**Kick-off: hop-yard spraying robot**

Contractors who strip the lower leaves for several small hop farms still do it on foot, with a knapsack sprayer, in their own drift. They want a radio-controlled, battery-driven robot vehicle that runs along the aisle and wets the lower leaves of both rows so that they drop. They move it by trailer, refill it in the field and repair it with ordinary spares.

Targets:

- Payload 90 litres, lasting at least 50 minutes, with no more than 2 litres left after draining on level ground.
- Rows stand 3 m apart. The spray leaves at two places about 1.87 m apart and wets the bines from the ground to 1.2 m.
- At least 3.5 km/h, and 1.2 hours on a charge on level soil.
- 24 V, to suit the contractors' chargers, with 1.6 kW installed.
- Climbs 10 degrees on soft soil when full, and turns round in a 2.5 m headland.
- Ground clearance of at least 120 mm.
- For gates and the trailer: at most 1.35 m wide and 1.85 m long. It never stands higher than 1.6 m, because of low wires.
- At most 190 kg empty, for the ramps.
- Ruts jolt it to 3 g. People will push on the fixed structure above the body with 200 N.
- Rain, mud and spray liquid reach everything outside.
- Anyone beside it can stop drive and spray by hand, at the front or at the rear. A dead robot can be pushed away.

We plan 20 a year, at a works cost of no more than 8,000 euro each. We are a small farm-machinery workshop with no money for moulds or press tools, and two fitters who build each machine from start to finish.

**Design reasoning**

**What a full tank on soft soil asks**

I start with mass, because it drives everything else. My first budget is 150 kg empty. Counting piece by piece brings it nearer 172 kg, still to be weighed, so I size for 262 kg full: 2,570 N, or 643 N a wheel.

On soft soil I take a rolling resistance of 0.12. At 10 degrees the pull is 2,570 × (0.174 + 0.12) = 755 N. On 480 mm tyres that is 755 / 2 × 0.24 = 91 N m a side.

**Turning in 2.5 metres**

A steered front axle is kinder to the soil. But with a 700 mm wheelbase and 30 degrees of lock, the rear axle's middle runs at a radius of 700 / tan 30° = 1.21 m. The outer nozzle, 0.94 m further out, then sweeps a circle of 4.3 m. That fails, so I steer by skidding, with four fixed wheels.

The price is torque. With a sideways friction of 0.7, scrubbing takes 0.7 × 2,570 × 0.35 = 630 N m of yaw. That is 146 N m a side, and rolling adds 37, so 183 N m for some seconds.

Four hub motors would need four gearboxes, four brakes and twice the driver channels. The cost aim rules that out. I use one bought 750 W gearmotor a side, with chains to both wheels, so either wheel can also take the whole side's torque. Two motors and about 100 W for the pump make the 1.6 kW.

The reduction is 25:1 in the gearbox and 14 to 36 teeth in the chains, 64:1 in all. Each side gives 130 N m rated and about 230 at the driver's limit of 65 A. The wheels turn at 3,000 / 64.3 = 46.7 rpm, which is 4.2 km/h.

If one wheel takes all 230 N m, its chain pulls 230 / 0.073 = 3.2 kN. I choose 08B roller chain, which any farm supplier stocks. The gearbox shaft runs on taper roller bearings rated for 4 kN. One idler in an upright slot takes up the long chain; with the motor's bolts slack in their level slots, it tightens both.

Each stub axle runs in two flange bearing units, 152 mm apart, with the wheel's middle 168 mm outside the outer one. At 3 g the bending is 3 × 643 × 0.168 = 324 N m, or 211 MPa in a 25 mm shaft, so it is 42CrMo4. The hub sits on a 1:10 cone drawn up by an end bolt, with a key as a safeguard.

**Spray wide, gate narrow**

The tyres measure 1,202 mm over all, while the nozzle tips must be 1.87 m apart. The boom therefore has to fold. Folding upward would put the tips at 1,225 + 550 = 1,775 mm, above the wires. I fold both arms backward, which is also the way a bine or pole pushes them.

A powered hinge adds two drives for something done by hand at the gate. Instead each arm turns on a shoulder screw in a brass sleeve, and a stainless spring holds it against its stop. The spring pulls 58 N at about 33 mm, 1.9 N m, so some 4 N at the nozzle moves the arm. A pin locks it folded.

The boom hangs at 1,225 mm on a portal mast of square tube at the rear. A single post would stand in the way of the tank's hoses and carry the boom's twist alone. The arms are 20 mm tube with a solid heel at the pivot. The boom's centre has a 2 mm wall, because it takes the blow when an arm swings back.

The nozzles are 110 degree flat fans with the fan upright, set 25 degrees down and adjustable from level to 60.

**Ninety litres, and getting them out again**

A tank of our own needs a mould. Even 10,000 euro spread over a year's 20 machines adds 500 to each, so I buy a catalogue tank, 484 mm wide. It stands on the deck ahead of the middle, and the batteries lie low at the rear to balance it. Three deck bearers carry it through solid strips, since foam there would sink. If one bearer took half the load at 3 g, its 25 × 25 × 2 tube would see about 130 MPa.

The drain stands 80 mm up the tank's end. Alone it would leave 68 mm × 0.47 m × 0.47 m, about 15 litres. A dip tube to 6 mm above the floor, used as a siphon, leaves about 1.3.

A diaphragm pump gives 8.3 l/min and the two nozzles use 1.5. The surplus returns through a relief valve and stirs the tank. Strainer, filter, gauge and manifold all sit above the deck, so that a leak stays outside the body. The hose to each arm slides through a loose guide as the arm folds.

**A box that two fitters can build**

A folded self-supporting shell needs large accurate bends and local stiffening at every bearing. A frame of 25 mm square tube needs a saw, a welding jig and laser-cut plates, so I take that. Holes are drilled after welding, so distortion doesn't move them. Posts, end tubes and floor bearers have 1.5 mm walls, the rest 2 mm.

The skins are laser-cut 5052 aluminium, 1.5 mm, with 2 mm for the deck and the hatches. They weigh about 12 kg. In steel of the same gauge they would weigh 36 and put the machine near 196 kg, over the limit. Shafts and hubs are turned, the manifold is drilled from acetal bar, and the pump cover and controller box are printed. None of these needs a mould or a press tool.

Two sealed 12 V 50 Ah lead batteries hold 1,200 Wh. Lithium would be lighter, but the mass limit doesn't need it and the cost aim speaks against it. I estimate 620 W on level soil, so 1.2 hours takes 744 Wh, or 62 % of the nominal charge. At that rate lead gives only about two thirds of it, so the margin is small.

Two stop buttons, one on the front of the deck and one on the mast, open a loop that drops the contactor, shuts the spring brakes and stops the pump. One locking handle frees both brakes by cable for pushing.

Cables run in clips under the deck bearers and pass the deck in glands. The frame is welded and coated first. Motors, side panels, axles and chains follow, then electronics, batteries, wheels, deck, mast, tank, pump and boom. The end panels hook on with two bolts each and carry no cable, so batteries and fuses are reached with the wheels on. A hatch between the wheels opens the way to the chain adjustment.

**Against the brief**

- Payload: met, 90 litres, about 60 minutes.
- Left after draining: 1.3 litres by geometry on the level; the siphon is to be tested. With under 15 litres in the tank it doesn't start by itself, so a way to prime it has to be worked out.
- Nozzle tips: met, 1.87 m apart at the working angle.
- Wetting to 1.2 m: the fan spans it at the row; coverage to be tested.
- Speed: met, 4.2 km/h.
- Running time: 1.2 hours not shown yet. Some 800 Wh usable against 744 is under a tenth to spare on an estimated draw; to be tested, with larger batteries if it falls short.
- 24 V and 1.6 kW: met.
- Slope: 91 N m needed against 130 rated; grip on soft soil is to be tested.
- Headland: the circle fits, at 2.16 m at work and 2.25 m with the arms folded; turning with a full tank is to be tested.
- Clearance: met, 136 mm under the floor's screw heads.
- Folded size: met, 1.20 m wide and 1.65 m long.
- Height: met, 1.445 m.
- Empty mass: 150 kg budgeted, about 172 counted; to be weighed.
- 3 g: by calculation the axles hold, at 248 MPa with full drive torque against at least 650 for 42CrMo4, quenched and tempered, and so do the bearers, at 130 against 235; wheels, frame joints and tank fixings to be tested.
- 200 N push: to be tested. At the mast's top it is 199 N m. If one upright takes it all, a 5 mm mast foot would see 197 MPa against 235 over its full width, and 259 if the weld held only on the tube's flat. Even over the full width the margin would be only 1.2 where people lean, so the foot is 6 mm thick: 197 × (5/6)² = 137 MPa, a margin of 1.7. The weld must fill the rounded corners, because on the flat alone the foot would see 259 × (5/6)² = 180 MPa, a margin of 1.3. The upright's own tube sees about 160 MPa, a margin of 1.5.
- Weather: gaskets, sealed bearings and coatings are provided; to be tested.
- Stops front and rear: met. Pushing by hand: to be tested.
- Radio control: a receiver with failsafe is fitted; its range is to be tested.
- Cost: not costed, so 8,000 euro isn't shown; parts and fitters' hours must be priced before release. The bought tank, one motor a side, lead batteries and mould-free parts serve it.

Some weak spots stay open. The arms give way backward only, so they must be pinned before reversing. Their stops have no buffer, so the blow on heel and clevis has to be worked out. Unpinned, a stiff arm can trap someone against a pole, and in a turn on the spot one arm always moves backward. Clevis and spring lie ahead of the arm and its hose has no slack, so before release all three must change to let it give way forward too, and be tried against a post in reverse and in a turn. That need is missed: I have still to work out a pivot that is open both ways, a spring that brings the arm back to its working angle from either side, and the slack in the hose. The model doesn't have this yet. Skidding scrubs soil and tyres. In one direction of travel the idler lies in the tight run of its chain. It turns the chain by about 17 degrees, so 3.2 kN loads it with 0.9 kN, and its bearing must be rated for that. Long turns on the spot can draw more than the 100 A main fuse is rated for, so its timing needs a trial, once its time curve is checked against that current and the turning speed limited to suit.

design.py (build123d, millimetres) builds the pieces and their assembly, and ends with product, the parts list, where each made piece names the folder of its shop programs. Its other words: bodies: what moves as one, the first standing still; joins: how the copies of a body hold; joints: a tree, each at 0 in the pose drawn; stops: copies that meet at the end of a range; couples: gears, screws, belts and cables; rolls: how it runs on the floor; springs: their two ends; cables: drawn only; order: each copy with the way it comes from, and how far; show: about six seconds of the product at work; along: threaded on before the wire is fixed; slings: cloth or cord fast to two bodies; carries: the load of its use; yearly: how many are made in a year; spec: the ratings, loads, sizes and flows of such a product; drives: what moves each axis; tools: tool points with their payload. Part 1 of 5:

FILE: design.py
"""Hop-yard spraying robot: a skid-steered box chassis with a tank, a portal mast and a two-nozzle boom.

x points to the right, y forward, z up. The origin is on the ground under the middle of the four wheels.
"""

from collections import namedtuple
from math import acos, atan2, cos, degrees, dist, pi, radians, sin, tan

from build123d import *


X, Y, Z = Vector(1, 0, 0), Vector(0, 1, 0), Vector(0, 0, 1)
ON_BASE = (Align.CENTER, Align.CENTER, Align.MIN)
UNDER_TOP = (Align.CENTER, Align.CENTER, Align.MAX)
CUT = Mode.SUBTRACT

Thread = namedtuple("Thread", "d pitch core clear")  # major diameter, pitch, tap drill, clearance drill
M4, M5, M6 = Thread(4, 0.7, 3.3, 4.5), Thread(5, 0.8, 4.2, 5.5), Thread(6, 1, 5, 6.6)
M8, M10, M12 = Thread(8, 1.25, 6.8, 9), Thread(10, 1.5, 8.5, 11), Thread(12, 1.75, 10.2, 13)
G1_8, G1_4, G1_2 = Thread(9.73, 0.907, 8.8, 10), Thread(13.16, 1.337, 11.8, 13.5), Thread(20.96, 1.814, 19, 21.5)  # ISO 228
GLAND, FLOAT_THREAD = Thread(12, 1.5, 10.5, 12.5), Thread(16, 1.5, 14.5, 16.5)
SOCKET_THREAD, SWITCH_THREAD = Thread(20, 1.5, 18.5, 20.5), Thread(22, 1.5, 20.5, 22.5)
RELIEF_THREAD, VENT_THREAD = Thread(20, 1.5, 18.5, 20.5), Thread(40, 1.5, 38.5, 40.5)
AERIAL_THREAD, CAP_THREAD = Thread(6, 0.75, 5.2, 6.6), Thread(12, 1, 11, 12.5)
ST2_9 = Thread(2.9, 1.3, 2.3, 3.2)  # tapping screw
Bore = namedtuple("Bore", "at along d depth thread thread_depth sink", defaults=(None, 0, 0))  # a drilled hole, perhaps tapped or countersunk
WASHER_T = {5: 1, 6: 1.6, 8: 1.6, 10: 2, 12: 2.5}  # ISO 7089
HEAVY_WASHER_D, HEAVY_WASHER_T = 21, 4  # DIN 7349 M8, over slots and wide holes

# Body
BODY_W, BODY_L = 750, 1050
BELLY_Z, DECK_Z = 140, 450
PANEL_T, DECK_T = 1.5, 2
GASKET_T, GASKET_GAP = 3, 2  # foam, squeezed to the height of the rivet nuts' flanges
PANEL_H = DECK_Z - DECK_T - BELLY_Z
PANEL_MID_Z = BELLY_Z + PANEL_H / 2
PANEL_SEAM = 0.3
WALL_X = BODY_W / 2 - PANEL_T - GASKET_GAP  # outer face of the side panels; the end panels lap over them on foam

# Welded frame of square tube, drilled in a jig after welding; its posts, end tubes and floor bearers have the thinner wall
TUBE, TUBE_WALL, THIN_WALL, TUBE_R = 25, 2, 1.5, 3
FRAME_X, FRAME_Y = WALL_X - PANEL_T, BODY_L / 2 - PANEL_T
FRAME_Z0, FRAME_Z1 = BELLY_Z + PANEL_T, DECK_Z - DECK_T - GASKET_GAP
SIDE_X, END_Y = FRAME_X - TUBE / 2, FRAME_Y - TUBE / 2
LOW_Z, HIGH_Z = FRAME_Z0 + TUBE / 2, FRAME_Z1 - TUBE / 2
SILL_Z, HEAD_Z = FRAME_Z0 + TUBE, FRAME_Z1 - TUBE  # top of the lower tubes, underside of the upper ones
INNER_X = 215
POST_L, LONG_L, CROSS_L, FLOOR_BEARER_L = FRAME_Z1 - FRAME_Z0, 2 * END_Y - TUBE, 2 * SIDE_X - TUBE, 2 * INNER_X - TUBE
BEARER_OUTER_Y, BEARER_INNER_Y = 380, 140
DECK_BEARER_YS = (-BEARER_OUTER_Y, -BEARER_INNER_Y, 0, BEARER_INNER_Y, BEARER_OUTER_Y)
STRIP_YS, STRIP_L = DECK_BEARER_YS[2:], 510  # solid strips in the gasket's place carry the deck under the tank
TRAY_BEARER_YS, PLATE_BEARER_YS = (-330, -190), (220, 415)
PLATE_T, BRACKET_T = 5, 2
VENT_D = 4

# Fastening of panels, floor and deck
RIVET_D, RIVET_HOLE = 4, 4.2
SIDE_RIVET_YS = (-460, -160, 160, 460)
SIDE_PANEL_L, BEARING_BOLT_HOLE = 1042, 14  # a side panel laps the corner posts, and is located by its rivets alone
FLOOR_SIDE_YS, FLOOR_END_XS = (-420, -130, 130, 420), (-120, 120)
DECK_SIDE_YS = (-430, -200, 200, 430)
RIVET_NUT = {6: (9, 13, 13), 8: (11, 15, 15)}  # body, flange, depth of the thread under the flange
FLUSH_NUT_D, CLINCH_HOLE, PANEL_HOLE = 10.5, 5.4, 7
FLOOR_DRAINS, FLOOR_DRAIN_D = [(i * 290, j * 440) for i in (-1, 1) for j in (-1, 1)], 6

# An end panel is hooked over a screw's head low on each post, pushed up, and held by one bolt a side, which stands clear of the tyre
HOOK_Z, HOOK_W, HOOK_LIFT = 185, 11, 12
END_FLANGE, END_SCREW_HOLE, POST_GASKET_W, HOOK_NUT_HOLE = 30, 8, 24, 15
END_NUT_HOLE = 10  # the bolt's rivet nut is set through side panel and post, so that the end panel is clamped on its flange
POST_NUT_ZS = (HOOK_Z, HIGH_Z)

# A hatch between the wheels gives a straight way to the idler's nut and, between and beside the chains' runs, to the motor's bolts
HATCH_Z, HATCH_W, HATCH_H, HATCH_R, OPENING_W, OPENING_H = 267, 270, 210, 10, 244, 164
HATCH_HOLES = [(y, j * 93) for y in (-100, 0, 100) for j in (-1, 1)]

# Wheels
AXLE_Y, TRACK = 350, 1034
TYRE_D, TYRE_W, LUG_H, LUG_W, LUGS = 480, 168, 15, 20, 14
AXLE_Z = TYRE_D / 2
RIM_SEAT_D, RIM_FLANGE_D, RIM_WELL_D, RIM_W, RIM_T = 203, 226, 176, 140, 3  # 8 inch rim
RIM_BORE, WHEEL_PCD, WHEEL_BOLTS = 60, 100, 4  # the usual 4 x 100 wheel face

# Stub axles; places along an axle count from the middle of the robot
AXLE_D = 25
SHAFT_PLAY = 0.02
HUB_BARREL_D, HUB_FLANGE_D, HUB_PILOT_D = 44, 122, RIM_BORE - 0.2
HUB_WINDOW_D, HUB_WINDOW_PCD = 22, 88
# The hub sits on a cone of 1:10. An end bolt of class 10.9 draws it up with 38 kN, so that it carries 300 N m without its key
TAPER, TAPER_DRAW, HUB_BORE = 10, 2, 22  # room to draw up at each end; the diameter from which the keyways are measured
HUB_BARREL_L, HUB_FLANGE_T, HUB_PILOT_L = 30, 10, 8
HUB_L = HUB_BARREL_L + HUB_FLANGE_T + HUB_PILOT_L
HUB_AT = TRACK / 2 - HUB_FLANGE_T - HUB_BARREL_L
AXLE_FROM, AXLE_TO = 174, HUB_AT + HUB_L - TAPER_DRAW
AXLE_L, AXLE_SEAT_L = AXLE_TO - AXLE_FROM, AXLE_TO - HUB_AT + TAPER_DRAW
AXLE_TAP_DEPTH, AXLE_DRILL_DEPTH = 22, 27
END_WASHER_D, END_WASHER_T = 40, 5
LEAD_IN = 1
Key = namedtuple("Key", "w h l sunk")  # DIN 6885 A; sunk: depth of the shaft's keyway
SPROCKET_KEY, HUB_KEY, MOTOR_KEY = Key(8, 7, 56, 4), Key(6, 6, 36, 3.5), Key(8, 7, 45, 4)
KEY_TOP_PLAY = 0.3
HUB_KEY_AT = (HUB_AT + AXLE_TO) / 2

# UCF205 flange units, tightened once the axle is aligned; the outer one closes the wall with its triple-lip seals
UCF_SIZE, UCF_PITCH, UCF_FLANGE_T, UCF_BOSS_D, UCF_BOSS_H = 95, 70, 14, 68, 27
UCF_RING_D, UCF_H, UCF_SCREW_AT = 34, 36, 31
UCF_HOLES = [(i * UCF_PITCH / 2, j * UCF_PITCH / 2) for i in (-1, 1) for j in (-1, 1)]
BEARING_PLATE_W, BEARING_PLATE_TOP_W, AXLE_HOLE = 110, 40, 34  # an axle passes with its key
INNER_FACE = INNER_X - PLATE_T / 2  # inboard face of the inner bearing plates and motor plates

# Gearmotors and ISO 606 08B-1 chains, as on the right side; the left is the same turned half round
MOTOR_Y, MOTOR_Z, MOTOR_SLIDE = 57, 280, 6
MOTOR_WATTS, MOTOR_RPM, GEAR_RATIO = 750, 3000, 25
GEAR_FLANGE_D, GEAR_FLANGE_T, GEAR_PCD, GEAR_PILOT_D, GEAR_D, GEAR_L = 118, 12, 100, 50, 84, 115
MOTOR_D, MOTOR_L, BRAKE_D, BRAKE_L, ENCODER_D, ENCODER_L = 100, 170, 84, 40, 50, 18
MOTOR_END = GEAR_L + MOTOR_L
OUTPUT_D, OUTPUT_L, OUTPUT_COLLAR, JOURNAL_D, JOURNAL_L, ROTOR_D = 25, 60, 8, 35, 45, 12
GEAR_HOLES = [(i * GEAR_PCD / 2, j * GEAR_PCD / 2) for i, j in ((1, 0), (0, 1), (-1, 0), (0, -1))]  # no chain passes in front of them
MOTOR_PLATE_TAIL, MOTOR_PLATE_TOE = 22, 44  # past the idler: the plate is unbroken round its slot and widens toward the rail
MOTOR_PLATE_WAIST, MOTOR_PLATE_FORK, MOTOR_PLATE_R = 28, 66, 12  # its legs begin so far above the shaft
MOTOR_PLATE_WINDOW, MOTOR_PLATE_WINDOW_AT = (70, 26), (-15, -83)
CHAIN_PITCH, ROLLER_D, CHAIN_INNER_W, LINK_T, LINK_H, TOOTH_W = 12.7, 8.51, 7.75, 1.6, 11.8, 7.2
DRIVE_TEETH, AXLE_TEETH, IDLER_TEETH = 14, 36, 16
DRIVE_HUB_D, DRIVE_HUB_L, AXLE_HUB_D, AXLE_HUB_L = 41, 25, 76, 25.4
BUSH_D, BUSH_ANGLE, BUSH_SCREW_D, BUSH_SCREW_L = 57, 4, 9.5, 16  # taper bush 1610
LONG_LINE = INNER_FACE + OUTPUT_COLLAR + DRIVE_HUB_L - TOOTH_W / 2
SHORT_LINE = LONG_LINE + DRIVE_HUB_L
SPROCKET_KEY_AT = (LONG_LINE + SHORT_LINE + AXLE_HUB_L - TOOTH_W) / 2  # the key is long enough for either chain line
IDLER_Y, IDLER_Z, IDLER_RING_D, IDLER_RING_W = -72, 230, 18, 16
IDLER_LOWEST, IDLER_HIGHEST = 190, 260  # its slot takes up two links; with the motor's bolts slack it tightens both chains
IDLER_BOLT_L, IDLER_NECK_L = 60, 4
IDLER_SPACER_D, IDLER_SPACER_L = 26, LONG_LINE - IDLER_RING_W / 2 - INNER_FACE - PLATE_T

# One locking handle on the deck frees both brakes by Bowden cables, so that the robot can be towed without power
RELEASE_AT, RELEASE_TRAVEL, RELEASE_DEPTH, RELEASE_ROD_D, BOWDEN_D = (-125, 450), 10, 60, 8, 5
LEVER_PIVOT, LEVER_ARM, LEVER_T, LEVER_W, LEVER_PIN_D = Vector(0, BRAKE_D / 2 + 7, -MOTOR_END - 12), 46, 6, 10, 5
LEVER_EYE, LEVER_SWING, ABUTMENT_OFF = LEVER_PIVOT + Y * LEVER_ARM, degrees(RELEASE_TRAVEL / LEVER_ARM), 24

# Batteries
BATTERY_W, BATTERY_L, BATTERY_H, BATTERY_PLAY = 165, 197, 170, GASKET_GAP
BATTERY_Y, BATTERY_Z = -260, SILL_Z + BRACKET_T
BATTERY_POST_X, BATTERY_POST_Y, BATTERY_POST_D, BATTERY_POST_H, BATTERY_TAP_DEPTH = 56, 72, 16, 8, 12
PAD_L, PAD_H, PAD_Z = 120, 18, BATTERY_Z + 13  # foam strips in the tray
TRAY_W, TRAY_L, TRAY_H = 2 * (BATTERY_W + BATTERY_PLAY), BATTERY_L + 2 * BATTERY_PLAY, 25  # inside
TRAY_WINDOW, TRAY_WINDOW_R = (110, 90), 12
BATTERY_BAR_L, BATTERY_ROD_L = 2 * INNER_X + 24, 215

# Mast and boom
MAST_W, MAST_TOP, MAST_Y, CROSSBAR_Z = 540, 1445, -485, 730
UPRIGHT_X, RAIL_X = MAST_W / 2 - TUBE / 2, MAST_W / 2 + TUBE / 2
UPRIGHT_L, CROSSBAR_L = MAST_TOP - TUBE / 2 - DECK_Z, MAST_W - 2 * TUBE
RAIL_FROM, RAIL_TO = -520, 445
RAIL_L, RAIL_MID = RAIL_TO - RAIL_FROM, (RAIL_TO + RAIL_FROM) / 2
RAIL_BOLT_YS = (-BEARER_OUTER_Y, 0, BEARER_OUTER_Y)
FOOT_L, FOOT_T = 24, 6  # thicker than the frame's plates, because people lean on the mast
UPRIGHT_HOLE_ZS = (1030, 1330)
SCUPPER = 5  # the lower crossbar and the cradle angles stand so far off the deck, so that rain and drained liquid run off it
DECK_END_XS = (-UPRIGHT_X, 0, UPRIGHT_X)
BOOM, BOOM_WALL, BOOM_R = 20, 1.5, 2
CENTRE_WALL, CENTRE_R = 2, 3  # the boom's centre takes the blow when an arm swings back on to its stop
BOOM_Y, BOOM_Z = MAST_Y - TUBE / 2 - BOOM / 2, 1225
PIVOT_X, ARM_TIP_X, SWIVEL_X, FOLD = 390, 868, 882, 90
HEEL_REACH, HEEL_R, PLUG_T = 32, 12, 3  # a solid heel is welded to each arm, and reaches so far past the pivot
HEEL_L, BOOM_CENTRE_L, ARM_L = BOOM / 2 + HEEL_REACH, 2 * (PIVOT_X - 16), ARM_TIP_X - PLUG_T - PIVOT_X - HEEL_REACH
CLAMP_PITCH, CLAMP_PLATE_L, CLAMP_PLATE_T = 33, 52, 8
CRUSH_D, RAIL_SLEEVE_D, CRUSH_WALL, CRUSH_PLAY, WELD_CHAMFER = 10, 14, 1.5, 0.2, 2  # sleeves that keep bolts from crushing boom and rails
CLEVIS_T, CLEVIS_L, CLEVIS_LEG, CLEVIS_STOP = 4, 86, 33, 26  # the web lies ahead of the arm, so that a bine or pole folds it back
FRICTION_D, FRICTION_T, PIVOT_PLAY = 13, 4, 0.6  # the arm swings freely between nylon washers, which keep its heel off the clevis's bends
CLEVIS_GAP, PIVOT_HOLE = BOOM + 2 * FRICTION_T + PIVOT_PLAY, 8
SHOULDER_L, SHOULDER_PLAY, SHOULDER_THREAD_L = 40, 0.04, 11  # ISO 7379: the nut tightens on the shoulder, not on the clevis
# A spring ahead of each arm pulls it back on to its stop: 58 N when open and 94 N when folded, 33 from the pivot
SPRING_WIRE, SPRING_D, SPRING_COILS, SPRING_FREE, SPRING_SPAN = 2.2, 20, 66, 175, 280
LUG_EYE_X, LUG_EYE_H, LUG_EYE_D, LUG_NOSE_R, LUG_ROOT_L = 33, 19, 5, 6, 40
LUG_T, LUG_REACH = 3, 13  # the reach is from a lug's eye to its root
SPRING_FROM, SPRING_TO = Vector(LUG_EYE_X, BOOM / 2 + CLEVIS_T + LUG_EYE_H), Vector(LUG_EYE_X + SPRING_SPAN, BOOM / 2 + LUG_EYE_H)
SPRING_L = (SPRING_TO - SPRING_FROM).length
# A pin keeps the arm folded for transport and reversing; at work it is parked inboard of the pivot
PIN_D, PIN_L, PIN_HOLE, PIN_PARKED = 5, 45, 5.2, 30
PIN_LOCKED = (BOOM + PIN_HOLE) / 2 + 0.2
SLEEVE_D, SLEEVE_PLAY, SLEEVE_CHAMFER = 12, 0.06, 0.3  # bonded in with retaining compound
LANCE_D, LANCE_BORE, LANCE_FROM, LANCE_TO, LANCE_END_L, LANCE_THREAD_L = 14, 8, 445, 845, 15, 12
LANCE_L, PORT_L = LANCE_TO - LANCE_FROM, 10
FITTING_D, LANCE_DROP = 18, 6
LANCE_Y, LANCE_Z = BOOM_Y - BOOM / 2 - FITTING_D / 2, BOOM_Z - LANCE_DROP
BAND_XS, BAND_W, BAND_T = (433, 858), 12, 0.7
GUIDE_X = 324  # the hose slides through a loose loop here as the arm folds
NOZZLE_DOWN, NOZZLE_MOST, NOZZLE_STEM_L, NOZZLE_CAP_L = 25, 60, 32, 26

# Tank, from a sprayer tank maker's catalogue
TANK_W, TANK_H, TANK_CORNER_R, TANK_TOP_R = 484, 440, 75, 65
TANK_L, TANK_Y, TANK_WALL, TANK_FOOT_R, TANK_MOUTH_D = 480, 140, 5, 20, 300
FLUTE_R, FLUTE_DEPTH, FLUTE_FROM, FLUTE_BEND_R = 60, 7, 305, 130
SEAM_D, SEAM_BOSS_D, SEAM_BOSS_H = 4, 16, 292
INSERT_Y, INSERT_H, INSERT_DEPTH, INSERT_BOSS_D = 130, 55, 14, 24  # moulded into its sides
TANK_RIB_X, TANK_RIB_R, TANK_RIB_H, TANK_BLEND_R = 80, 40, 6, 12
LID_RING_D, LID_RING_H, LID_D, LID_TOP_D, LID_H, LID_WELL_D = 385, 12, 352, 215, 40, 110
LID_THREAD, LID_SCREW_PCD, LID_SCREWS, LID_RING_T = Thread(290, 6, 284, 291), 322, 8, 6
RING_GASKET_D, LID_WALL, LID_WELL_H, LID_GROMMET_D = 344, 3, 16, 25
LID_SCREW_HOLES = [(LID_SCREW_PCD / 2 * cos(2 * pi * (k + 0.5) / LID_SCREWS), LID_SCREW_PCD / 2 * sin(2 * pi * (k + 0.5) / LID_SCREWS)) for k in range(LID_SCREWS)]
DRAIN_X, DRAIN_H = -18, 80
SUCTION_X, SUCTION_H, FLOAT_X, FLOAT_H = -145, 50, 80, 70
SEAT_GASKET_T, SEAT_GASKET_GAP, BULKHEAD_L, BULKHEAD_NUT_H, BULKHEAD_BORE = 2, 1.6, 22, 7, 13
VALVE_BALL_AT, VALVE_LEVER_H, VALVE_LEVER_L = 25, 26, 75
CRADLE_LEG, CRADLE_T, CRADLE_PLAY = TUBE - SCUPPER, 3, 3
KEEPER_L, KEEPER_Y, KEEPER_H, KEEPER_SLIDE = 420, BEARER_OUTER_Y / 2, 45, 3  # its slots take up the scatter of the moulding

# Pump under its pale cover
PUMP_X, PUMP_Y = -202, -345
COVER_W, COVER_H, COVER_R = 84, 108, 6
COVER_L, COVER_WALL, COVER_POST_D, COVER_NOTCH_W, COVER_NOTCH_FROM = 246, 2.4, 14, 72, 27
COVER_POSTS = [(-114.5, 0), (60, 47)]  # forward and outward of the pump's middle
PUMP_PORT_X, PUMP_PORT_Y, PUMP_PORT_D, PUMP_AXIS_H, PUMP_FOOT_H = 19, 45, 22, 48, 10
PUMP_FEET = [(i * 28, y) for i in (-1, 1) for y in (-110, 86)]
PUMP_GLAND = (24, 106)
STRAINER_D, STRAINER_H, STRAINER_INLET_H, ELBOW_H = 30, 78, 47, 18

# Manifold, relief valve and hoses
MANIFOLD_X, MANIFOLD_Y, MANIFOLD_Z = 206, -480, 570
MANIFOLD_L, MANIFOLD_SIZE, OUTLET_X, GALLERY_D = 68, 40, 20, 6
MANIFOLD_SCREWS = [(-27, 13), (27, -13)]
RELIEF_D, RELIEF_OFF, RELIEF_BELOW, RELIEF_ABOVE, KNOB_D, KNOB_H, RELIEF_LEAN = 20, 18, 41, 67, 34, 28, 40
RELIEF_CAP_GRIP = 6
FILTER_D, FILTER_L, SENSOR_D, SENSOR_H = 28, 52, 20, 50
GAUGE_D, GAUGE_H, GAUGE_ALONG, GAUGE_SEAT = 40, 30, 28, 22  # face up on the pressure filter, just ahead of the relief knob
HOSE_D, HOSE_BORE, RETURN_D, RETURN_BORE, BARB_L, BARB_HEX_H = 10, 6, 16, 12, 16, 6
SUCTION_D, SUCTION_BORE, PRESSURE_D, PRESSURE_BORE, JOINT_D, JOINT_BORE = 14, 10, 12, 8, 8, 5
COUPLER_X, PUSH_IN_L, PUSH_IN_WALL = 303, 16, 2  # push-in fittings: the depth of a socket, and the wall behind it

# Electrics: the middle of each unit on its plate, and half the distance of its two screws
EPLATE_W, EPLATE_L, EPLATE_Y, EPLATE_SCREW_X, EPLATE_Z = 340, 320, 325, 158, SILL_Z + PLATE_T
EAR_T = 3
Mount = namedtuple("Mount", "x y dx dy")
DRIVER, CONVERTER, CONTACTOR = Mount(-10, 220, 39, 30), Mount(100, 220, 0, 43), Mount(-115, 310, 31, 0)
FUSE_BLOCK, RECEIVER, BOX = Mount(-125, 410, 0, 36), Mount(-60, 420, 0, 28), Mount(55, 385, 40, 55)
PUMP_FUSE = Mount(152, 300, 0, 24)
MOUNTS = (DRIVER, CONVERTER, CONTACTOR, FUSE_BLOCK, RECEIVER, BOX, PUMP_FUSE)
MOUNT_SCREWS = [(m.x + s * m.dx, m.y + s * m.dy) for m in MOUNTS for s in (-1, 1)]
BOX_W, BOX_L, BOX_H, BOX_WALL, BOX_R, BOX_POST_D, BOX_LID_T = 150, 136, 40, 2.5, 5, 9, 3
BOX_POSTS = [(i * (BOX_W / 2 - BOX_R), j * (BOX_L / 2 - BOX_R)) for i in (-1, 1) for j in (-1, 1)]
BOARD_W, BOARD_L, BOARD_T, BOARD_R, BOARD_H = 120, 86, 1.6, 2, 11  # BOARD_H: its underside above the plate
BOARD_HOLES = [(i * 55, j * 38) for i in (-1, 1) for j in (-1, 1)]
SOCKET_XS = [17 * (k - 2.5) for k in range(6)]  # a row of power sockets at the rear edge, a row of signal sockets at the front
SOCKET_Y, SOCKET_H, BOX_CABLE_HOLE = BOARD_L / 2 - 10, BOARD_H + BOARD_T + 4, 8
BOX_APRON_W = 116  # so much of the box's front and rear walls belongs to the lid, from the grommets up
INLET_X, INLET_Z, OUTLET_VENT_Z = 290, 210, 393  # vents for the batteries' gas: low in the front panel, and high in each side panel beside them
STOP_AT, ISOLATOR_AT = (170, 455), (-205, 452)  # on the deck, ahead of the tank
KEY_Y, KEY_Z = -60, 397  # key switch on the right, between the tyres; the charge socket is its counterpart on the left
STOP_BOX_W, STOP_BOX_L, STOP_BOX_H, STOP_SHELF_Z = 40, 44, 55, 885  # a second stop button stands at hand height, ahead of the right upright
STOP_BOX_AT = Vector(MAST_W / 2 - STOP_BOX_W / 2, MAST_Y + TUBE / 2 + STOP_BOX_L / 2 + 3, STOP_SHELF_Z)
STOP_BOX_HOLES, STOP_ENTRY, STOP_ENTRY_D, STOP_ENTRY_L = [(-12, -13), (12, 13)], (UPRIGHT_X - STOP_BOX_AT.X, -12), 10, 8
MAST_CLIP_ZS = (560, 680, 800)
CLIP_DROP = 9  # cables run so far under the deck bearers, in clips
DECK_GLANDS = [(PUMP_X + PUMP_GLAND[0], PUMP_Y + PUMP_GLAND[1]), (232, -430), (FLOAT_X, 475), (UPRIGHT_X, STOP_BOX_AT.Y + STOP_ENTRY[1])]  # pump, pressure sensor, float switch, stop box
AERIAL_AT = (RECEIVER.x, 470)

# Holes in the deck and what lies under it
DECK_SCREWS = [(s * SIDE_X, y) for s in (-1, 1) for y in DECK_SIDE_YS] + [(x, END_Y) for x in DECK_END_XS] + [(0, -END_Y)]
FOOT_BOLTS = [(s * UPRIGHT_X, -END_Y) for s in (-1, 1)]
RAIL_BOLTS = [(s * RAIL_X, y) for s in (-1, 1) for y in RAIL_BOLT_YS]
COVER_SCREWS = [(PUMP_X - outward, PUMP_Y + forward) for forward, outward in COVER_POSTS]
PUMP_SCREWS = [(PUMP_X + x, PUMP_Y + y) for x, y in PUMP_FEET]
FLOOR_SCREWS = [(s * SIDE_X, y) for s in (-1, 1) for y in FLOOR_SIDE_YS] + [(x, s * END_Y) for s in (-1, 1) for x in FLOOR_END_XS] + [(s * INNER_X, 0) for s in (-1, 1)]
EPLATE_SCREWS = [(s * EPLATE_SCREW_X, y) for s in (-1, 1) for y in PLATE_BEARER_YS]


def wall_holes(xs, face, d, size=TUBE, through=False, sink=0):
    """Holes at xs along a square tube, from the face that looks toward `face`: in that wall alone, or through both."""
    return [Bore(X * x + face * (size / 2), -face, d, size + d if through else size / 3, sink=sink) for x in xs]


def sleeve_holes(xs, face, d, size):
    """Through both walls, each with a chamfer for the sleeve's weld, which is dressed flush."""
    return [bore for s in (1, -1) for bore in wall_holes(xs, face * s, d + CRUSH_PLAY, size, sink=d + WELD_CHAMFER)]


def flush_nut_holes(xs, face):
    return wall_holes(xs, face, RIVET_NUT[6][0], sink=FLUSH_NUT_D)


# Sawn tubes, along x about their middle: size, wall, corner radius, length, holes, mitres at start and end
Tube = namedtuple("Tube", "size wall r length holes mitres", defaults=((0, 0),))
HEAVY, THIN, LIGHT = (TUBE, TUBE_WALL, TUBE_R), (TUBE, THIN_WALL, TUBE_R), (BOOM, BOOM_WALL, BOOM_R)
CORNER_POST = Tube(*THIN, POST_L, wall_holes([z - FRAME_Z0 - POST_L / 2 for z in POST_NUT_ZS], Z, RIVET_NUT[6][0]))
TOP_SIDE_TUBE = Tube(*HEAVY, LONG_L, wall_holes(SIDE_RIVET_YS, -Y, RIVET_HOLE) + wall_holes(DECK_SIDE_YS, Z, RIVET_NUT[6][0]))
BOTTOM_SIDE_TUBE = Tube(*HEAVY, LONG_L, wall_holes(SIDE_RIVET_YS, -Y, RIVET_HOLE) + flush_nut_holes(FLOOR_SIDE_YS, -Z))
TOP_END_TUBE = Tube(*THIN, CROSS_L, wall_holes(DECK_END_XS, Z, RIVET_NUT[6][0]))
BOTTOM_END_TUBE = Tube(*THIN, CROSS_L, flush_nut_holes(FLOOR_END_XS, -Z))
DECK_BEARER = Tube(*HEAVY, CROSS_L, wall_holes((-RAIL_X, RAIL_X), Z, RIVET_NUT[8][0]))
INNER_RAIL = Tube(*HEAVY, LONG_L, flush_nut_holes([0], -Z) + wall_holes([BATTERY_Y], Z, RIVET_NUT[6][0]))
FLOOR_BEARER = Tube(*THIN, FLOOR_BEARER_L, flush_nut_holes((-EPLATE_SCREW_X, EPLATE_SCREW_X), Z))
DECK_RAIL = Tube(*HEAVY, RAIL_L, sleeve_holes([y - RAIL_MID for y in RAIL_BOLT_YS], Z, RAIL_SLEEVE_D, TUBE))
UPRIGHT = Tube(*HEAVY, UPRIGHT_L, wall_holes([z - DECK_Z - UPRIGHT_L / 2 for z in UPRIGHT_HOLE_ZS], Z, M6.clear, through=True), (0, 45))
TOP_BAR = Tube(*THIN, MAST_W - TUBE, [], (-45, 45))
CROSSBAR = Tube(*THIN, CROSSBAR_L, wall_holes([0], -Z, VENT_D))
BOOM_SCREW_XS = [s * UPRIGHT_X + t * CLAMP_PITCH / 2 for s in (-1, 1) for t in (-1, 1)]
BOOM_CENTRE = Tube(BOOM, CENTRE_WALL, CENTRE_R, BOOM_CENTRE_L,
                   sleeve_holes(BOOM_SCREW_XS, -Y, CRUSH_D, BOOM) + wall_holes((PIN_PARKED - PIVOT_X, PIVOT_X - PIN_PARKED), Z, M6.clear, BOOM, through=True))
BOOM_ARM = Tube(*LIGHT, ARM_L, [])
BATTERY_BAR = Tube(*LIGHT, BATTERY_BAR_L, wall_holes((-INNER_X, INNER_X), Z, M6.clear, BOOM, through=True))

HALF = MANIFOLD_SIZE / 2
MANIFOLD_BORES = [
    *[Bore(way * HALF, -way, G1_4.core, 13.5, G1_4, PORT_L + 1) for way in (-Y, Y, Z)],  # relief valve, pressure filter, pressure sensor
    Bore(-Y * HALF, Y, GALLERY_D + 1, MANIFOLD_SIZE - PORT_L),
    Bore(-X * (MANIFOLD_L / 2), X, G1_8.core, 9.5, G1_8, 8),  # plug of the gallery
    Bore(-X * (MANIFOLD_L / 2), X, GALLERY_D, MANIFOLD_L / 2 + OUTLET_X + 4),
    *[Bore(X * x + Z * HALF, -Z, G1_8.core, 11, G1_8, 9) for x in (-OUTLET_X, OUTLET_X)],
    *[Bore(X * x + Z * HALF, -Z, GALLERY_D - 1, HALF) for x in (-OUTLET_X, 0, OUTLET_X)],
    *[Bore(Vector(x, y, HALF), -Z, M5.clear, MANIFOLD_SIZE + 4) for x, y in MANIFOLD_SCREWS],
]
TANK_BORES = [
    Bore(Vector(DRAIN_X, -TANK_L / 2, DRAIN_H), Y, G1_2.clear, 16),
    Bore(Vector(SUCTION_X, -TANK_L / 2, SUCTION_H), Y, G1_2.clear, 16),
    Bore(Vector(FLOAT_X, TANK_L / 2, FLOAT_H), -Y, FLOAT_THREAD.clear, 16),
    *[Bore(Vector(x, y, TANK_H), -Z, M5.clear, 10) for x, y in LID_SCREW_HOLES],
]
TANK_INSERTS = [(Vector(s * TANK_W / 2, t * INSERT_Y, INSERT_H), -X * s) for s in (-1, 1) for t in (-1, 1)]  # mouth and way in
HEEL_PIVOT = BOOM / 2 - HEEL_L / 2
HEEL_BORE = Bore(Vector(HEEL_PIVOT, 0, BOOM / 2), -Z, SLEEVE_D, BOOM + 5)
CLEVIS_TOP = CLEVIS_GAP / 2 + CLEVIS_T
CLEVIS_BORE, *PIN_BORES = (Bore(Vector(CLEVIS_TOP, CLEVIS_L / 2 - CLEVIS_STOP + outward, CLEVIS_T + BOOM / 2 + back), -X, d, 2 * CLEVIS_TOP + 5)
                           for d, outward, back in ((PIVOT_HOLE, 0, 0), (PIN_HOLE, PIN_LOCKED, PIN_LOCKED), (PIN_HOLE, -PIN_PARKED, 0)))


# ---------------------------------------------------------------- features that many pieces share


def half_section(*points):
    """The closed outline (radius, z) of a round piece, to be revolved about z."""
    with BuildSketch(Plane.XZ) as outline:
        Polygon(*points, align=None)
    return outline.sketch


def hexagon(across_flats, z=0):
    with BuildSketch(Plane.XY.offset(z)) as outline:
        RegularPolygon(across_flats / 2, 6, major_radius=False)
    return outline.sketch


def pad(w, l, r, z=0, x=0, y=0):
    with BuildSketch(Plane.XY.offset(z)) as outline:
        with Locations((x, y)):
            RectangleRounded(w, l, r)
    return outline.sketch


def rod(d, start, end, mode=Mode.ADD):
    """A cylinder between two points, or between two heights on the z axis."""
    start, end = (Z * p if isinstance(p, (int, float)) else Vector(p) for p in (start, end))
    with Locations(Plane(start, z_dir=end - start)):
        Cylinder(d / 2, (end - start).length, align=ON_BASE, mode=mode)


def drill(bores):
    """Drilled holes, with their 118 degree point beyond the depth; a thread is drawn at its major diameter."""
    for b in bores:
        hole = half_section((0, 0), (b.d / 2, 0), (b.d / 2, b.depth), (0, b.depth + b.d / 2 / tan(radians(59))))
        revolve(Plane(b.at, z_dir=b.along) * hole, Axis(b.at, b.along), mode=CUT)
        if b.sink:
            revolve(Plane(b.at, z_dir=b.along) * half_section((0, 0), (b.sink / 2, 0), (0, b.sink / 2)), Axis(b.at, b.along), mode=CUT)
        if b.thread:
            rod(b.thread.d, b.at, b.at + b.along * b.thread_depth, CUT)


def holes(d, spots):
    with Locations(*spots):
        Circle(d / 2, mode=CUT)


def folded_section(t, r, *middle_line):
    """The section (x, z) of bent sheet about its middle line, with the inside radius r."""
    with BuildSketch(Plane.XZ) as section:
        with BuildLine():
            FilletPolyline(*middle_line, radius=r + t / 2)
        trace(line_width=t)
    return section.sketch


def channel_section(inside, high, t, r):
    x = inside / 2 + t / 2
    return folded_section(t, r, (-x, high), (-x, t / 2), (x, t / 2), (x, high))


def sawn_tube(tube):
    with BuildPart() as part:
        with BuildSketch(Plane.YZ):
            RectangleRounded(tube.size, tube.size, tube.r)
            RectangleRounded(tube.size - 2 * tube.wall, tube.size - 2 * tube.wall, tube.r - tube.wall, mode=CUT)
        extrude(amount=tube.length / 2 + tube.size, both=True)
        for end, mitre in zip((-1, 1), tube.mitres):
            split(bisect_by=Plane(X * (end * tube.length / 2), z_dir=Vector(1, -tan(radians(mitre)), 0) * -end))
        drill(tube.holes)
    return part.part


def keyway(key, shaft_d, z):
    """A round-ended keyway on the +x side of a shaft along z."""
    with BuildSketch(Plane((shaft_d / 2 - key.sunk, 0, z), x_dir=Z, z_dir=X)) as slot:
        SlotOverall(key.l, key.w)
    extrude(slot.sketch, amount=key.h, mode=CUT)


def key_top(key, shaft_d):
    return shaft_d / 2 - key.sunk + key.h


def keyed_bore(key, d):
    """The section of a hub's bore, with its keyway toward +x."""
    with BuildSketch() as section:
        Circle(d / 2)
        Rectangle(key_top(key, d) + KEY_TOP_PLAY, key.w, align=(Align.MIN, Align.CENTER))
    return section.sketch


def polar(r, a, centre=(0, 0)):
    return centre[0] + r * cos(a), centre[1] + r * sin(a)


# ---------------------------------------------------------------- frame


def make_corner_post():
    return sawn_tube(CORNER_POST)


def make_top_side_tube():
    return sawn_tube(TOP_SIDE_TUBE)


def make_bottom_side_tube():
    return sawn_tube(BOTTOM_SIDE_TUBE)


def make_top_end_tube():
    return sawn_tube(TOP_END_TUBE)


def make_bottom_end_tube():
    return sawn_tube(BOTTOM_END_TUBE)


def make_deck_bearer():
    return sawn_tube(DECK_BEARER)


def make_inner_rail():
    return sawn_tube(INNER_RAIL)


def make_floor_bearer():
    return sawn_tube(FLOOR_BEARER)


def bearing_plate_outline(top_at):
    """About the axle; it stands on a lower tube and narrows to an upper one, top_at along the robot."""
    low, high, half, top = SILL_Z - AXLE_Z, HEAD_Z - AXLE_Z, BEARING_PLATE_W / 2, BEARING_PLATE_TOP_W / 2
    with BuildSketch() as outline:
        Polygon((-half, low), (half, low), (half, half), (top_at + top, high), (top_at - top, high), (-half, half), align=None)
        fillet(outline.vertices().group_by(Axis.Y)[1], 30)
        holes(AXLE_HOLE, [(0, 0)])
        holes(M10.clear, UCF_HOLES)
        holes(BEARING_PLATE_TOP_W, [(top_at / 3, 95)])
    return outline.sketch


def make_outer_bearing_plate():
    with BuildPart() as part:
        extrude(bearing_plate_outline(0), amount=PLATE_T)
    return part.part


def make_inner_bearing_plate():
    with BuildPart() as part:
        extrude(bearing_plate_outline(BEARER_OUTER_Y - AXLE_Y), amount=PLATE_T)
    return part.part


def make_motor_plate():
    """About the gearbox shaft: level slots for the gearmotor, an upright one for the idler, and a leg up to each deck bearer."""
    low, high, idler = SILL_Z - MOTOR_Z, HEAD_Z - MOTOR_Z, (IDLER_Y - MOTOR_Y, (IDLER_LOWEST + IDLER_HIGHEST) / 2 - MOTOR_Z)
    near, far, nose = -TUBE / 2 - MOTOR_Y, BEARER_INNER_Y + TUBE / 2 - MOTOR_Y, GEAR_FLANGE_D / 2 + 16
    legs = [(far, high), (far - TUBE, high), (far - TUBE, MOTOR_PLATE_FORK), (near + TUBE, MOTOR_PLATE_FORK), (near + TUBE, high), (near, high)]
    with BuildPart() as part:
        with BuildSketch() as outline:
            Polygon((idler[0] - MOTOR_PLATE_TOE, low), (nose, low), *legs, (near, MOTOR_PLATE_WAIST), (idler[0] - MOTOR_PLATE_TAIL, 0), align=None)
            fillet(outline.vertices().filter_by_position(Axis.Y, MOTOR_PLATE_WAIST, MOTOR_PLATE_FORK), MOTOR_PLATE_R)
            SlotCenterToCenter(2 * MOTOR_SLIDE, GEAR_PILOT_D + 0.5, mode=CUT)
            with Locations(*GEAR_HOLES):
                SlotCenterToCenter(2 * MOTOR_SLIDE, M8.clear, mode=CUT)
            with Locations(idler):
                SlotCenterToCenter(IDLER_HIGHEST - IDLER_LOWEST, M12.clear, rotation=90, mode=CUT)
            with Locations(MOTOR_PLATE_WINDOW_AT):
                RectangleRounded(*MOTOR_PLATE_WINDOW, MOTOR_PLATE_R, mode=CUT)
        extrude(amount=PLATE_T)
    return part.part


def make_battery_tray():
    with BuildPart() as part:
        extrude(channel_section(TRAY_W, TRAY_H, BRACKET_T, BRACKET_T), amount=TRAY_L / 2 - BRACKET_T, both=True)
        extrude(channel_section(TRAY_L, TRAY_H, BRACKET_T, BRACKET_T).rotate(Axis.Z, 90), amount=TRAY_W / 2 - BRACKET_T, both=True)
        for s in (-1, 1):
            extrude(pad(*TRAY_WINDOW, TRAY_WINDOW_R, x=s * TRAY_W / 4), amount=BRACKET_T, mode=CUT)
    return part.part


def make_battery_pad():
    with BuildPart() as part:
        extrude(pad(PAD_L, PAD_H, 2), amount=GASKET_T)
    return part.part


def make_battery_bar():
    return sawn_tube(BATTERY_BAR)


# ---------------------------------------------------------------- panels, floor and deck


def side_panel_outline(forward, switch):
    """forward: the sign of x that points to the robot's front; switch: the thread of what stands above the hatch."""
    with BuildSketch() as outline:
        Rectangle(SIDE_PANEL_L, PANEL_H)
        with Locations((0, -PANEL_MID_Z)):
            holes(RIVET_HOLE, [(y, z) for y in SIDE_RIVET_YS for z in (LOW_Z, HIGH_Z)])
            holes(HOOK_NUT_HOLE, [(y, HOOK_Z) for y in (-END_Y, END_Y)])
            holes(END_NUT_HOLE, [(y, HIGH_Z) for y in (-END_Y, END_Y)])
            holes(VENT_THREAD.clear, [(forward * BATTERY_Y, OUTLET_VENT_Z)])
            holes(switch.clear, [(KEY_Y, KEY_Z)])
            with Locations((-AXLE_Y, AXLE_Z), (AXLE_Y, AXLE_Z)):
                holes(AXLE_HOLE, [(0, 0)])
                holes(BEARING_BOLT_HOLE, UCF_HOLES)
            with Locations((0, HATCH_Z)):
                RectangleRounded(OPENING_W, OPENING_H, HATCH_R, mode=CUT)
                holes(RIVET_NUT[6][0], HATCH_HOLES)
    return outline.sketch


def make_left_panel():
    with BuildPart() as part:
        extrude(side_panel_outline(-1, SOCKET_THREAD), amount=PANEL_T)
    return part.part


def make_right_panel():
    with BuildPart() as part:
        extrude(side_panel_outline(1, SWITCH_THREAD), amount=PANEL_T)
    return part.part


def make_post_gasket():
    """About the middle of a corner post, with x toward the robot's end."""
    with BuildPart() as part:
        with BuildSketch():
            with Locations((SIDE_PANEL_L / 2 - END_Y - POST_GASKET_W / 2, 0)):
                RectangleRounded(POST_GASKET_W, PANEL_H, 2)
            holes(RIVET_NUT[6][1] + 1, [(0, z - PANEL_MID_Z) for z in POST_NUT_ZS])
        extrude(amount=GASKET_T)
    return part.part


def make_side_hatch():
    with BuildPart() as part:
        with BuildSketch():
            RectangleRounded(HATCH_W, HATCH_H, HATCH_R)
            holes(PANEL_HOLE, HATCH_HOLES)
        extrude(amount=DECK_T)
    return part.part


def make_hatch_gasket():
    with BuildPart() as part:
        with BuildSketch():
            RectangleRounded(HATCH_W, HATCH_H, HATCH_R)
            RectangleRounded(OPENING_W, OPENING_H, HATCH_R, mode=CUT)
            holes(RIVET_NUT[6][1] + 1, HATCH_HOLES)
        extrude(amount=GASKET_T)
    return part.part


END_PANEL_INSIDE = BODY_W - 2 * PANEL_T
FRONT_PANEL_HOLES = [(x, INLET_Z - PANEL_MID_Z, VENT_THREAD.clear) for x in (-INLET_X, INLET_X)]


def flange_cuts():
    """The bolt's hole and the hook's slot in an end panel's flange: x from the panel's face, y up from its middle."""
    with BuildSketch() as cuts:
        with Locations((BODY_L / 2 - END_Y, -PANEL_MID_Z)):
            with Locations((0, HIGH_Z)):
                Circle(END_SCREW_HOLE / 2)
            with Locations((0, HOOK_Z + HOOK_LIFT / 2)):
                SlotCenterToCenter(HOOK_LIFT, HOOK_W, rotation=90)
            with Locations((0, HOOK_Z + HOOK_LIFT)):
                Rectangle(END_FLANGE, HOOK_W, align=(Align.MIN, Align.CENTER))
    return cuts.sketch


def end_panel(openings):
    """Its flanges wrap round the corners, so that no screw shows in its face. It carries no cable, and opens the way to batteries or fuses."""
    with BuildPart() as part:
        extrude(channel_section(END_PANEL_INSIDE, END_FLANGE, PANEL_T, PANEL_T), amount=PANEL_H / 2, both=True)
        extrude(Plane.ZY * flange_cuts(), amount=BODY_W, both=True, mode=CUT)
        for x, y, d in openings:
            with Locations((x, y)):
                Hole(d / 2)
    return part.part


def make_rear_panel():
    return end_panel([])


def make_front_panel():
    return end_panel(FRONT_PANEL_HOLES)


def make_floor_pan():
    with BuildPart() as part:
        with BuildSketch():
            RectangleRounded(2 * (FRAME_X - PANEL_SEAM), 2 * (FRAME_Y - PANEL_SEAM), TUBE_R)
            holes(PANEL_HOLE, FLOOR_SCREWS)
            holes(FLOOR_DRAIN_D, FLOOR_DRAINS)
        extrude(amount=PANEL_T)
    return part.part


def make_deck():
    with BuildPart() as part:
        with BuildSketch():
            RectangleRounded(BODY_W, BODY_L, 2 * PANEL_T)
            holes(PANEL_HOLE, DECK_SCREWS + FOOT_BOLTS)
            holes(M8.clear + 1, RAIL_BOLTS)
            holes(SWITCH_THREAD.clear, [STOP_AT, ISOLATOR_AT, RELEASE_AT])
            holes(GLAND.clear, DECK_GLANDS)
            holes(AERIAL_THREAD.clear, [AERIAL_AT])
            holes(CLINCH_HOLE, PUMP_SCREWS + COVER_SCREWS)
        extrude(amount=DECK_T)
    return part.part


def make_deck_strip():
    with BuildPart() as part:
        extrude(pad(STRIP_L, TUBE - 2 * TUBE_R, 2), amount=GASKET_GAP)
    return part.part


def make_deck_gasket():
    """A ladder of foam on the upper tubes; its rungs under the tank reach only past the rail bolts."""
    rungs = (-END_Y, *DECK_BEARER_YS, END_Y)
    with BuildPart() as part:
        with BuildSketch():
            RectangleRounded(2 * (FRAME_X - PANEL_SEAM), 2 * (FRAME_Y - PANEL_SEAM), TUBE_R)
            for near, far in zip(rungs, rungs[1:]):
                with Locations((0, (near + far) / 2)):
                    RectangleRounded(CROSS_L, far - near - TUBE, TUBE_R, mode=CUT)
            with Locations(*[(0, y) for y in STRIP_YS]):
                Rectangle(STRIP_L + 2, TUBE + 2, mode=CUT)
            holes(RIVET_NUT[6][1] + 1, DECK_SCREWS + FOOT_BOLTS)
            holes(RIVET_NUT[8][1] + 1, RAIL_BOLTS)
        extrude(amount=GASKET_T)
    return part.part


# ---------------------------------------------------------------- axles

AXLE_R = (AXLE_D - SHAFT_PLAY) / 2
AXLE_KEYWAYS = [(SPROCKET_KEY, AXLE_D, SPROCKET_KEY_AT - AXLE_FROM), (HUB_KEY, HUB_BORE, HUB_KEY_AT - AXLE_FROM)]


def cone_r(along):
    """The radius of the hub's seat, so far from where the cone begins."""
    return AXLE_R - along / (2 * TAPER)


def make_axle():
    with BuildPart() as part:
        revolve(half_section((0, 0), (AXLE_R - LEAD_IN, 0), (AXLE_R, LEAD_IN), (AXLE_R, AXLE_L - AXLE_SEAT_L),
                             (cone_r(AXLE_SEAT_L - LEAD_IN), AXLE_L - LEAD_IN), (cone_r(AXLE_SEAT_L - LEAD_IN) - LEAD_IN, AXLE_L), (0, AXLE_L)))
        drill([Bore(Z * AXLE_L, -Z, M10.core, AXLE_DRILL_DEPTH, M10, AXLE_TAP_DEPTH)])
        for way in AXLE_KEYWAYS:
            keyway(*way)
    return part.part


HUB_FACE = HUB_BARREL_L + HUB_FLANGE_T
HUB_MOUTH, HUB_ROOT = 0.5, 3
WHEEL_HOLES = [polar(WHEEL_PCD / 2, 2 * pi * (k + 0.5) / WHEEL_BOLTS) for k in range(WHEEL_BOLTS)]
HUB_WINDOWS = [polar(HUB_WINDOW_PCD / 2, 2 * pi * k / WHEEL_BOLTS) for k in range(WHEEL_BOLTS)]


def make_hub():
    mouth, barrel, flange, pilot = cone_r(TAPER_DRAW + HUB_MOUTH), HUB_BARREL_D / 2, HUB_FLANGE_D / 2, HUB_PILOT_D / 2
    with BuildPart() as part:
        revolve(half_section((mouth + HUB_MOUTH, 0), (barrel - LEAD_IN, 0), (barrel, LEAD_IN), (barrel, HUB_BARREL_L - HUB_ROOT), (barrel + HUB_ROOT, HUB_BARREL_L),
                             (flange - LEAD_IN, HUB_BARREL_L), (flange, HUB_BARREL_L + LEAD_IN), (flange, HUB_FACE - LEAD_IN), (flange - LEAD_IN, HUB_FACE),
                             (pilot, HUB_FACE), (pilot, HUB_L - LEAD_IN), (pilot - LEAD_IN, HUB_L), (cone_r(TAPER_DRAW + HUB_L), HUB_L), (mouth, HUB_MOUTH)))
        Box(key_top(HUB_KEY, HUB_BORE) + KEY_TOP_PLAY, HUB_KEY.w, HUB_L, align=(Align.MIN, Align.CENTER, Align.MIN), mode=CUT)
        with Locations(*WHEEL_HOLES):
            Hole(M10.d / 2)
        with Locations(*HUB_WINDOWS):
            Hole(HUB_WINDOW_D / 2)
    return part.part


def make_end_washer():
    bore, rim = M10.clear / 2, END_WASHER_D / 2
    with BuildPart() as part:
        revolve(half_section((bore, 0), (rim, 0), (rim, END_WASHER_T - LEAD_IN), (rim - LEAD_IN, END_WASHER_T), (bore, END_WASHER_T)))
    return part.part


IDLER_SPACER_BORE, IDLER_NOSE_D, IDLER_FOOT_L = 12.2, IDLER_RING_D - 0.5, 6


def make_idler_spacer():
    """Its nose bears on the inner ring alone."""
    bore, foot, nose = IDLER_SPACER_BORE / 2, IDLER_SPACER_D / 2, IDLER_NOSE_D / 2
    with BuildPart() as part:
        revolve(half_section((bore, 0), (foot, 0), (foot, IDLER_FOOT_L), (nose, IDLER_FOOT_L + foot - nose), (nose, IDLER_SPACER_L), (bore, IDLER_SPACER_L)))
    return part.part


# ---------------------------------------------------------------- mast, cradle and boom


def make_deck_rail():
    return sawn_tube(DECK_RAIL)


def make_upright():
    return sawn_tube(UPRIGHT)


def make_top_bar():
    return sawn_tube(TOP_BAR)


def make_crossbar():
    return sawn_tube(CROSSBAR)

def make_mast_foot():
    """About its bolt; the straight edge is welded to the upright."""
    heel = END_Y + MAST_Y - TUBE / 2
    with BuildPart() as part:
        with BuildSketch() as outline:
            with Locations((0, heel - FOOT_L / 2)):
                Rectangle(TUBE, FOOT_L)
            fillet(outline.vertices().group_by(Axis.Y)[0], 3)
            holes(PANEL_HOLE, [(0, 0)])
        extrude(amount=FOOT_T)
    return part.part


def make_manifold_shelf():
    """About the middle of the manifold; its tongue is welded to the right upright."""
    with BuildPart() as part:
        with BuildSketch():
            RectangleRounded(MANIFOLD_L, MANIFOLD_SIZE, 3)
            with Locations((0, MAST_Y - MANIFOLD_Y)):
                Rectangle(UPRIGHT_X - TUBE / 2 - MANIFOLD_X, TUBE - 2 * TUBE_R, align=(Align.MIN, Align.CENTER))
            holes(M5.d, MANIFOLD_SCREWS)
        extrude(amount=PLATE_T)
    return part.part


def make_stop_shelf():
    """About the middle of the stop box; its rear edge is welded to the right upright."""
    with BuildPart() as part:
        with BuildSketch() as outline:
            Rectangle(STOP_BOX_W, 2 * (STOP_BOX_AT.Y - MAST_Y) - TUBE)
            fillet(outline.vertices(), TUBE_R)
            holes(M5.clear, STOP_BOX_HOLES)
            holes(STOP_ENTRY_D + 2, [STOP_ENTRY])
        extrude(amount=PLATE_T)
    return part.part


def make_cradle_angle():
    with BuildPart() as part:
        with BuildSketch(Plane.YZ):
            Polygon((0, 0), (CRADLE_LEG, 0), (CRADLE_LEG, CRADLE_T), (CRADLE_T, CRADLE_T), (CRADLE_T, CRADLE_LEG), (0, CRADLE_LEG), align=None)
        extrude(amount=MAST_W / 2, both=True)
    return part.part


KEEPER_FOOT, KEEPER_WEB, KEEPER_SLOT_H = TUBE / 2, TANK_W / 2 + BRACKET_T / 2 - RAIL_X, INSERT_H - TUBE  # from its rail bolts
KEEPER_HOLES = [(0, -KEEPER_Y), (0, KEEPER_Y)]
KEEPER_SLOT_YS = [s * (TANK_Y + t * INSERT_Y - KEEPER_Y) for s in (-1, 1) for t in (-1, 1)]  # two for either side of the robot


def make_tank_keeper():
    """An angle under two rail bolts, whose web lies flat on the tank and is bolted to its inserts."""
    with BuildPart() as part:
        extrude(folded_section(BRACKET_T, BRACKET_T, (KEEPER_FOOT, BRACKET_T / 2), (KEEPER_WEB, BRACKET_T / 2), (KEEPER_WEB, KEEPER_H)), amount=KEEPER_L / 2, both=True)
        with BuildSketch():
            with Locations(*KEEPER_HOLES):
                SlotCenterToCenter(2 * KEEPER_SLIDE, M8.clear)
        extrude(amount=BRACKET_T, mode=CUT)
        with BuildSketch(Plane.YZ.offset(KEEPER_WEB)):
            with Locations(*[(y, KEEPER_SLOT_H) for y in KEEPER_SLOT_YS]):
                SlotCenterToCenter(2 * KEEPER_SLIDE, M10.clear)
        extrude(amount=BRACKET_T, both=True, mode=CUT)
    return part.part


def make_boom_centre():
    return sawn_tube(BOOM_CENTRE)


def sleeve(d, length):
    with BuildPart() as part:
        with BuildSketch(Plane.YZ):
            Circle(d / 2)
            Circle(d / 2 - CRUSH_WALL, mode=CUT)
        extrude(amount=length / 2, both=True)
    return part.part


def make_crush_sleeve():
    return sleeve(CRUSH_D, BOOM)


def make_rail_sleeve():
    return sleeve(RAIL_SLEEVE_D, TUBE)


def make_boom_arm():
    return sawn_tube(BOOM_ARM)


def make_arm_heel():
    """It is flush with the tube all round. One corner is rounded to clear the clevis; the other stops the arm when it is folded."""
    with BuildPart() as part:
        Box(HEEL_L, BOOM, BOOM)
        fillet(part.edges().filter_by(Axis.Z).group_by(Axis.X)[0].sort_by(Axis.Y)[0], HEEL_R)
        with BuildSketch(Plane.YZ):
            RectangleRounded(BOOM, BOOM, BOOM_R)
        extrude(amount=HEEL_L, both=True, mode=Mode.INTERSECT)
        drill([HEEL_BORE])
    return part.part


def make_arm_clevis():
    with BuildPart() as part:
        extrude(channel_section(CLEVIS_GAP, CLEVIS_LEG, CLEVIS_T, CLEVIS_T), amount=CLEVIS_L / 2, both=True)
        drill([CLEVIS_BORE, *PIN_BORES])
    return part.part


def make_spring_lug():
    """About its eye, with the spring toward +x. One is welded to the clevis, whose web it stiffens, and one to the arm."""
    root = [(-LUG_REACH - LUG_ROOT_L, -LUG_EYE_H), (-LUG_REACH, -LUG_EYE_H)]
    back, front = (polar(LUG_NOSE_R, atan2(y, x) + s * acos(LUG_NOSE_R / dist((x, y), (0, 0)))) for s, (x, y) in zip((-1, 1), root))
    with BuildPart() as part:
        with BuildSketch():
            with BuildLine():
                Polyline(back, *root, front)
                ThreePointArc(front, (LUG_NOSE_R, 0), back)
            make_face()
            Circle(LUG_EYE_D / 2, mode=CUT)
        extrude(amount=LUG_T)
    return part.part


def make_arm_spring():
    """Its coils and hooks are drawn as a tube"""
    with BuildPart() as part:
        rod(SPRING_D, 0, SPRING_L)
        Hole(SPRING_D / 2 - SPRING_WIRE)
    return part.part


def make_pivot_sleeve():
    bore, outside = PIVOT_HOLE / 2, (SLEEVE_D - SLEEVE_PLAY) / 2
    with BuildPart() as part:
        revolve(half_section((bore, 0), (outside, 0), (outside, BOOM - SLEEVE_CHAMFER), (outside - SLEEVE_CHAMFER, BOOM), (bore, BOOM)))
    return part.part


CLAMP_HOLES = [(-CLAMP_PITCH / 2, 0), (CLAMP_PITCH / 2, 0)]


def make_boom_clamp_plate():
    with BuildPart() as part:
        Box(CLAMP_PLATE_L, BOOM, CLAMP_PLATE_T)
        with Locations(*CLAMP_HOLES):
            Hole(M6.d / 2)
    return part.part


def make_lance():
    """A tube with a G1/4 thread at each end."""
    bore, thread, outside = LANCE_BORE / 2, G1_4.d / 2, LANCE_D / 2
    end = [(bore, 0), (thread - LEAD_IN, 0), (thread, LEAD_IN), (thread, LANCE_END_L), (outside, LANCE_END_L + LEAD_IN)]
    with BuildPart() as part:
        revolve(half_section(*end, *[(r, LANCE_L - z) for r, z in reversed(end)]))
    return part.part


# ---------------------------------------------------------------- tank, manifold and covers


def tank_recesses(inset):
    """A flute in each end wall that runs out over the shoulder, and two ribs in the floor."""
    off, shoulder = TANK_L / 2 + FLUTE_R - FLUTE_DEPTH, TANK_H - TANK_TOP_R
    with BuildPart() as tools:
        for s in (-1, 1):
            with Locations((0, s * off, FLUTE_FROM)):
                Sphere(FLUTE_R + inset, arc_size2=0, align=Align.NONE, rotation=(0, 0, 90 * s))
                Cylinder(FLUTE_R + inset, shoulder - FLUTE_FROM, align=ON_BASE, rotation=(0, 0, 90 * s))
            with BuildSketch(Plane.XY.offset(shoulder)):
                with Locations(Location((0, s * off), 90 * s)):
                    Circle(FLUTE_R + inset)
            revolve(axis=Axis((0, s * (off - FLUTE_BEND_R), shoulder), X * s), revolution_arc=90)
            rod(2 * (TANK_RIB_R + inset), (s * TANK_RIB_X, -TANK_L, TANK_RIB_H - TANK_RIB_R), (s * TANK_RIB_X, TANK_L, TANK_RIB_H - TANK_RIB_R))
    return tools.part


def tank_body(inset=0):
    """The tank's outer form, or the room inside a wall of that thickness."""
    recesses = tank_recesses(inset)
    with BuildPart() as part:
        extrude(pad(TANK_W - 2 * inset, TANK_L - 2 * inset, TANK_CORNER_R - inset, z=inset), amount=TANK_H - 2 * inset)
        fillet(part.edges().group_by(Axis.Z)[-1], TANK_TOP_R - inset)
        fillet(part.edges().group_by(Axis.Z)[0], TANK_FOOT_R - inset)
        add(recesses, mode=CUT)
        fillet(part.edges(Select.NEW), TANK_BLEND_R - inset)
    return part.part


def make_tank():
    with BuildPart() as part:
        add(tank_body())
        add(tank_body(TANK_WALL), mode=CUT)
        rod(TANK_MOUTH_D, TANK_H - 2 * TANK_WALL, TANK_H, CUT)
        drill(TANK_BORES)
        for mouth, way in TANK_INSERTS:
            rod(INSERT_BOSS_D, mouth + way, mouth + way * (INSERT_DEPTH + TANK_WALL))
            rod(M8.d, mouth, mouth + way * INSERT_DEPTH, CUT)
        for s in (-1, 1):  # the mould's seam stands in each flute, with a boss at its foot
            floor = s * (TANK_L / 2 - FLUTE_DEPTH)
            rod(SEAM_D, (0, floor, SEAM_BOSS_H), (0, floor, TANK_H - TANK_TOP_R))
            rod(SEAM_BOSS_D, (0, floor - s * SEAM_D / 2, SEAM_BOSS_H), (0, floor + s * (FLUTE_DEPTH - 1), SEAM_BOSS_H))
    return part.part
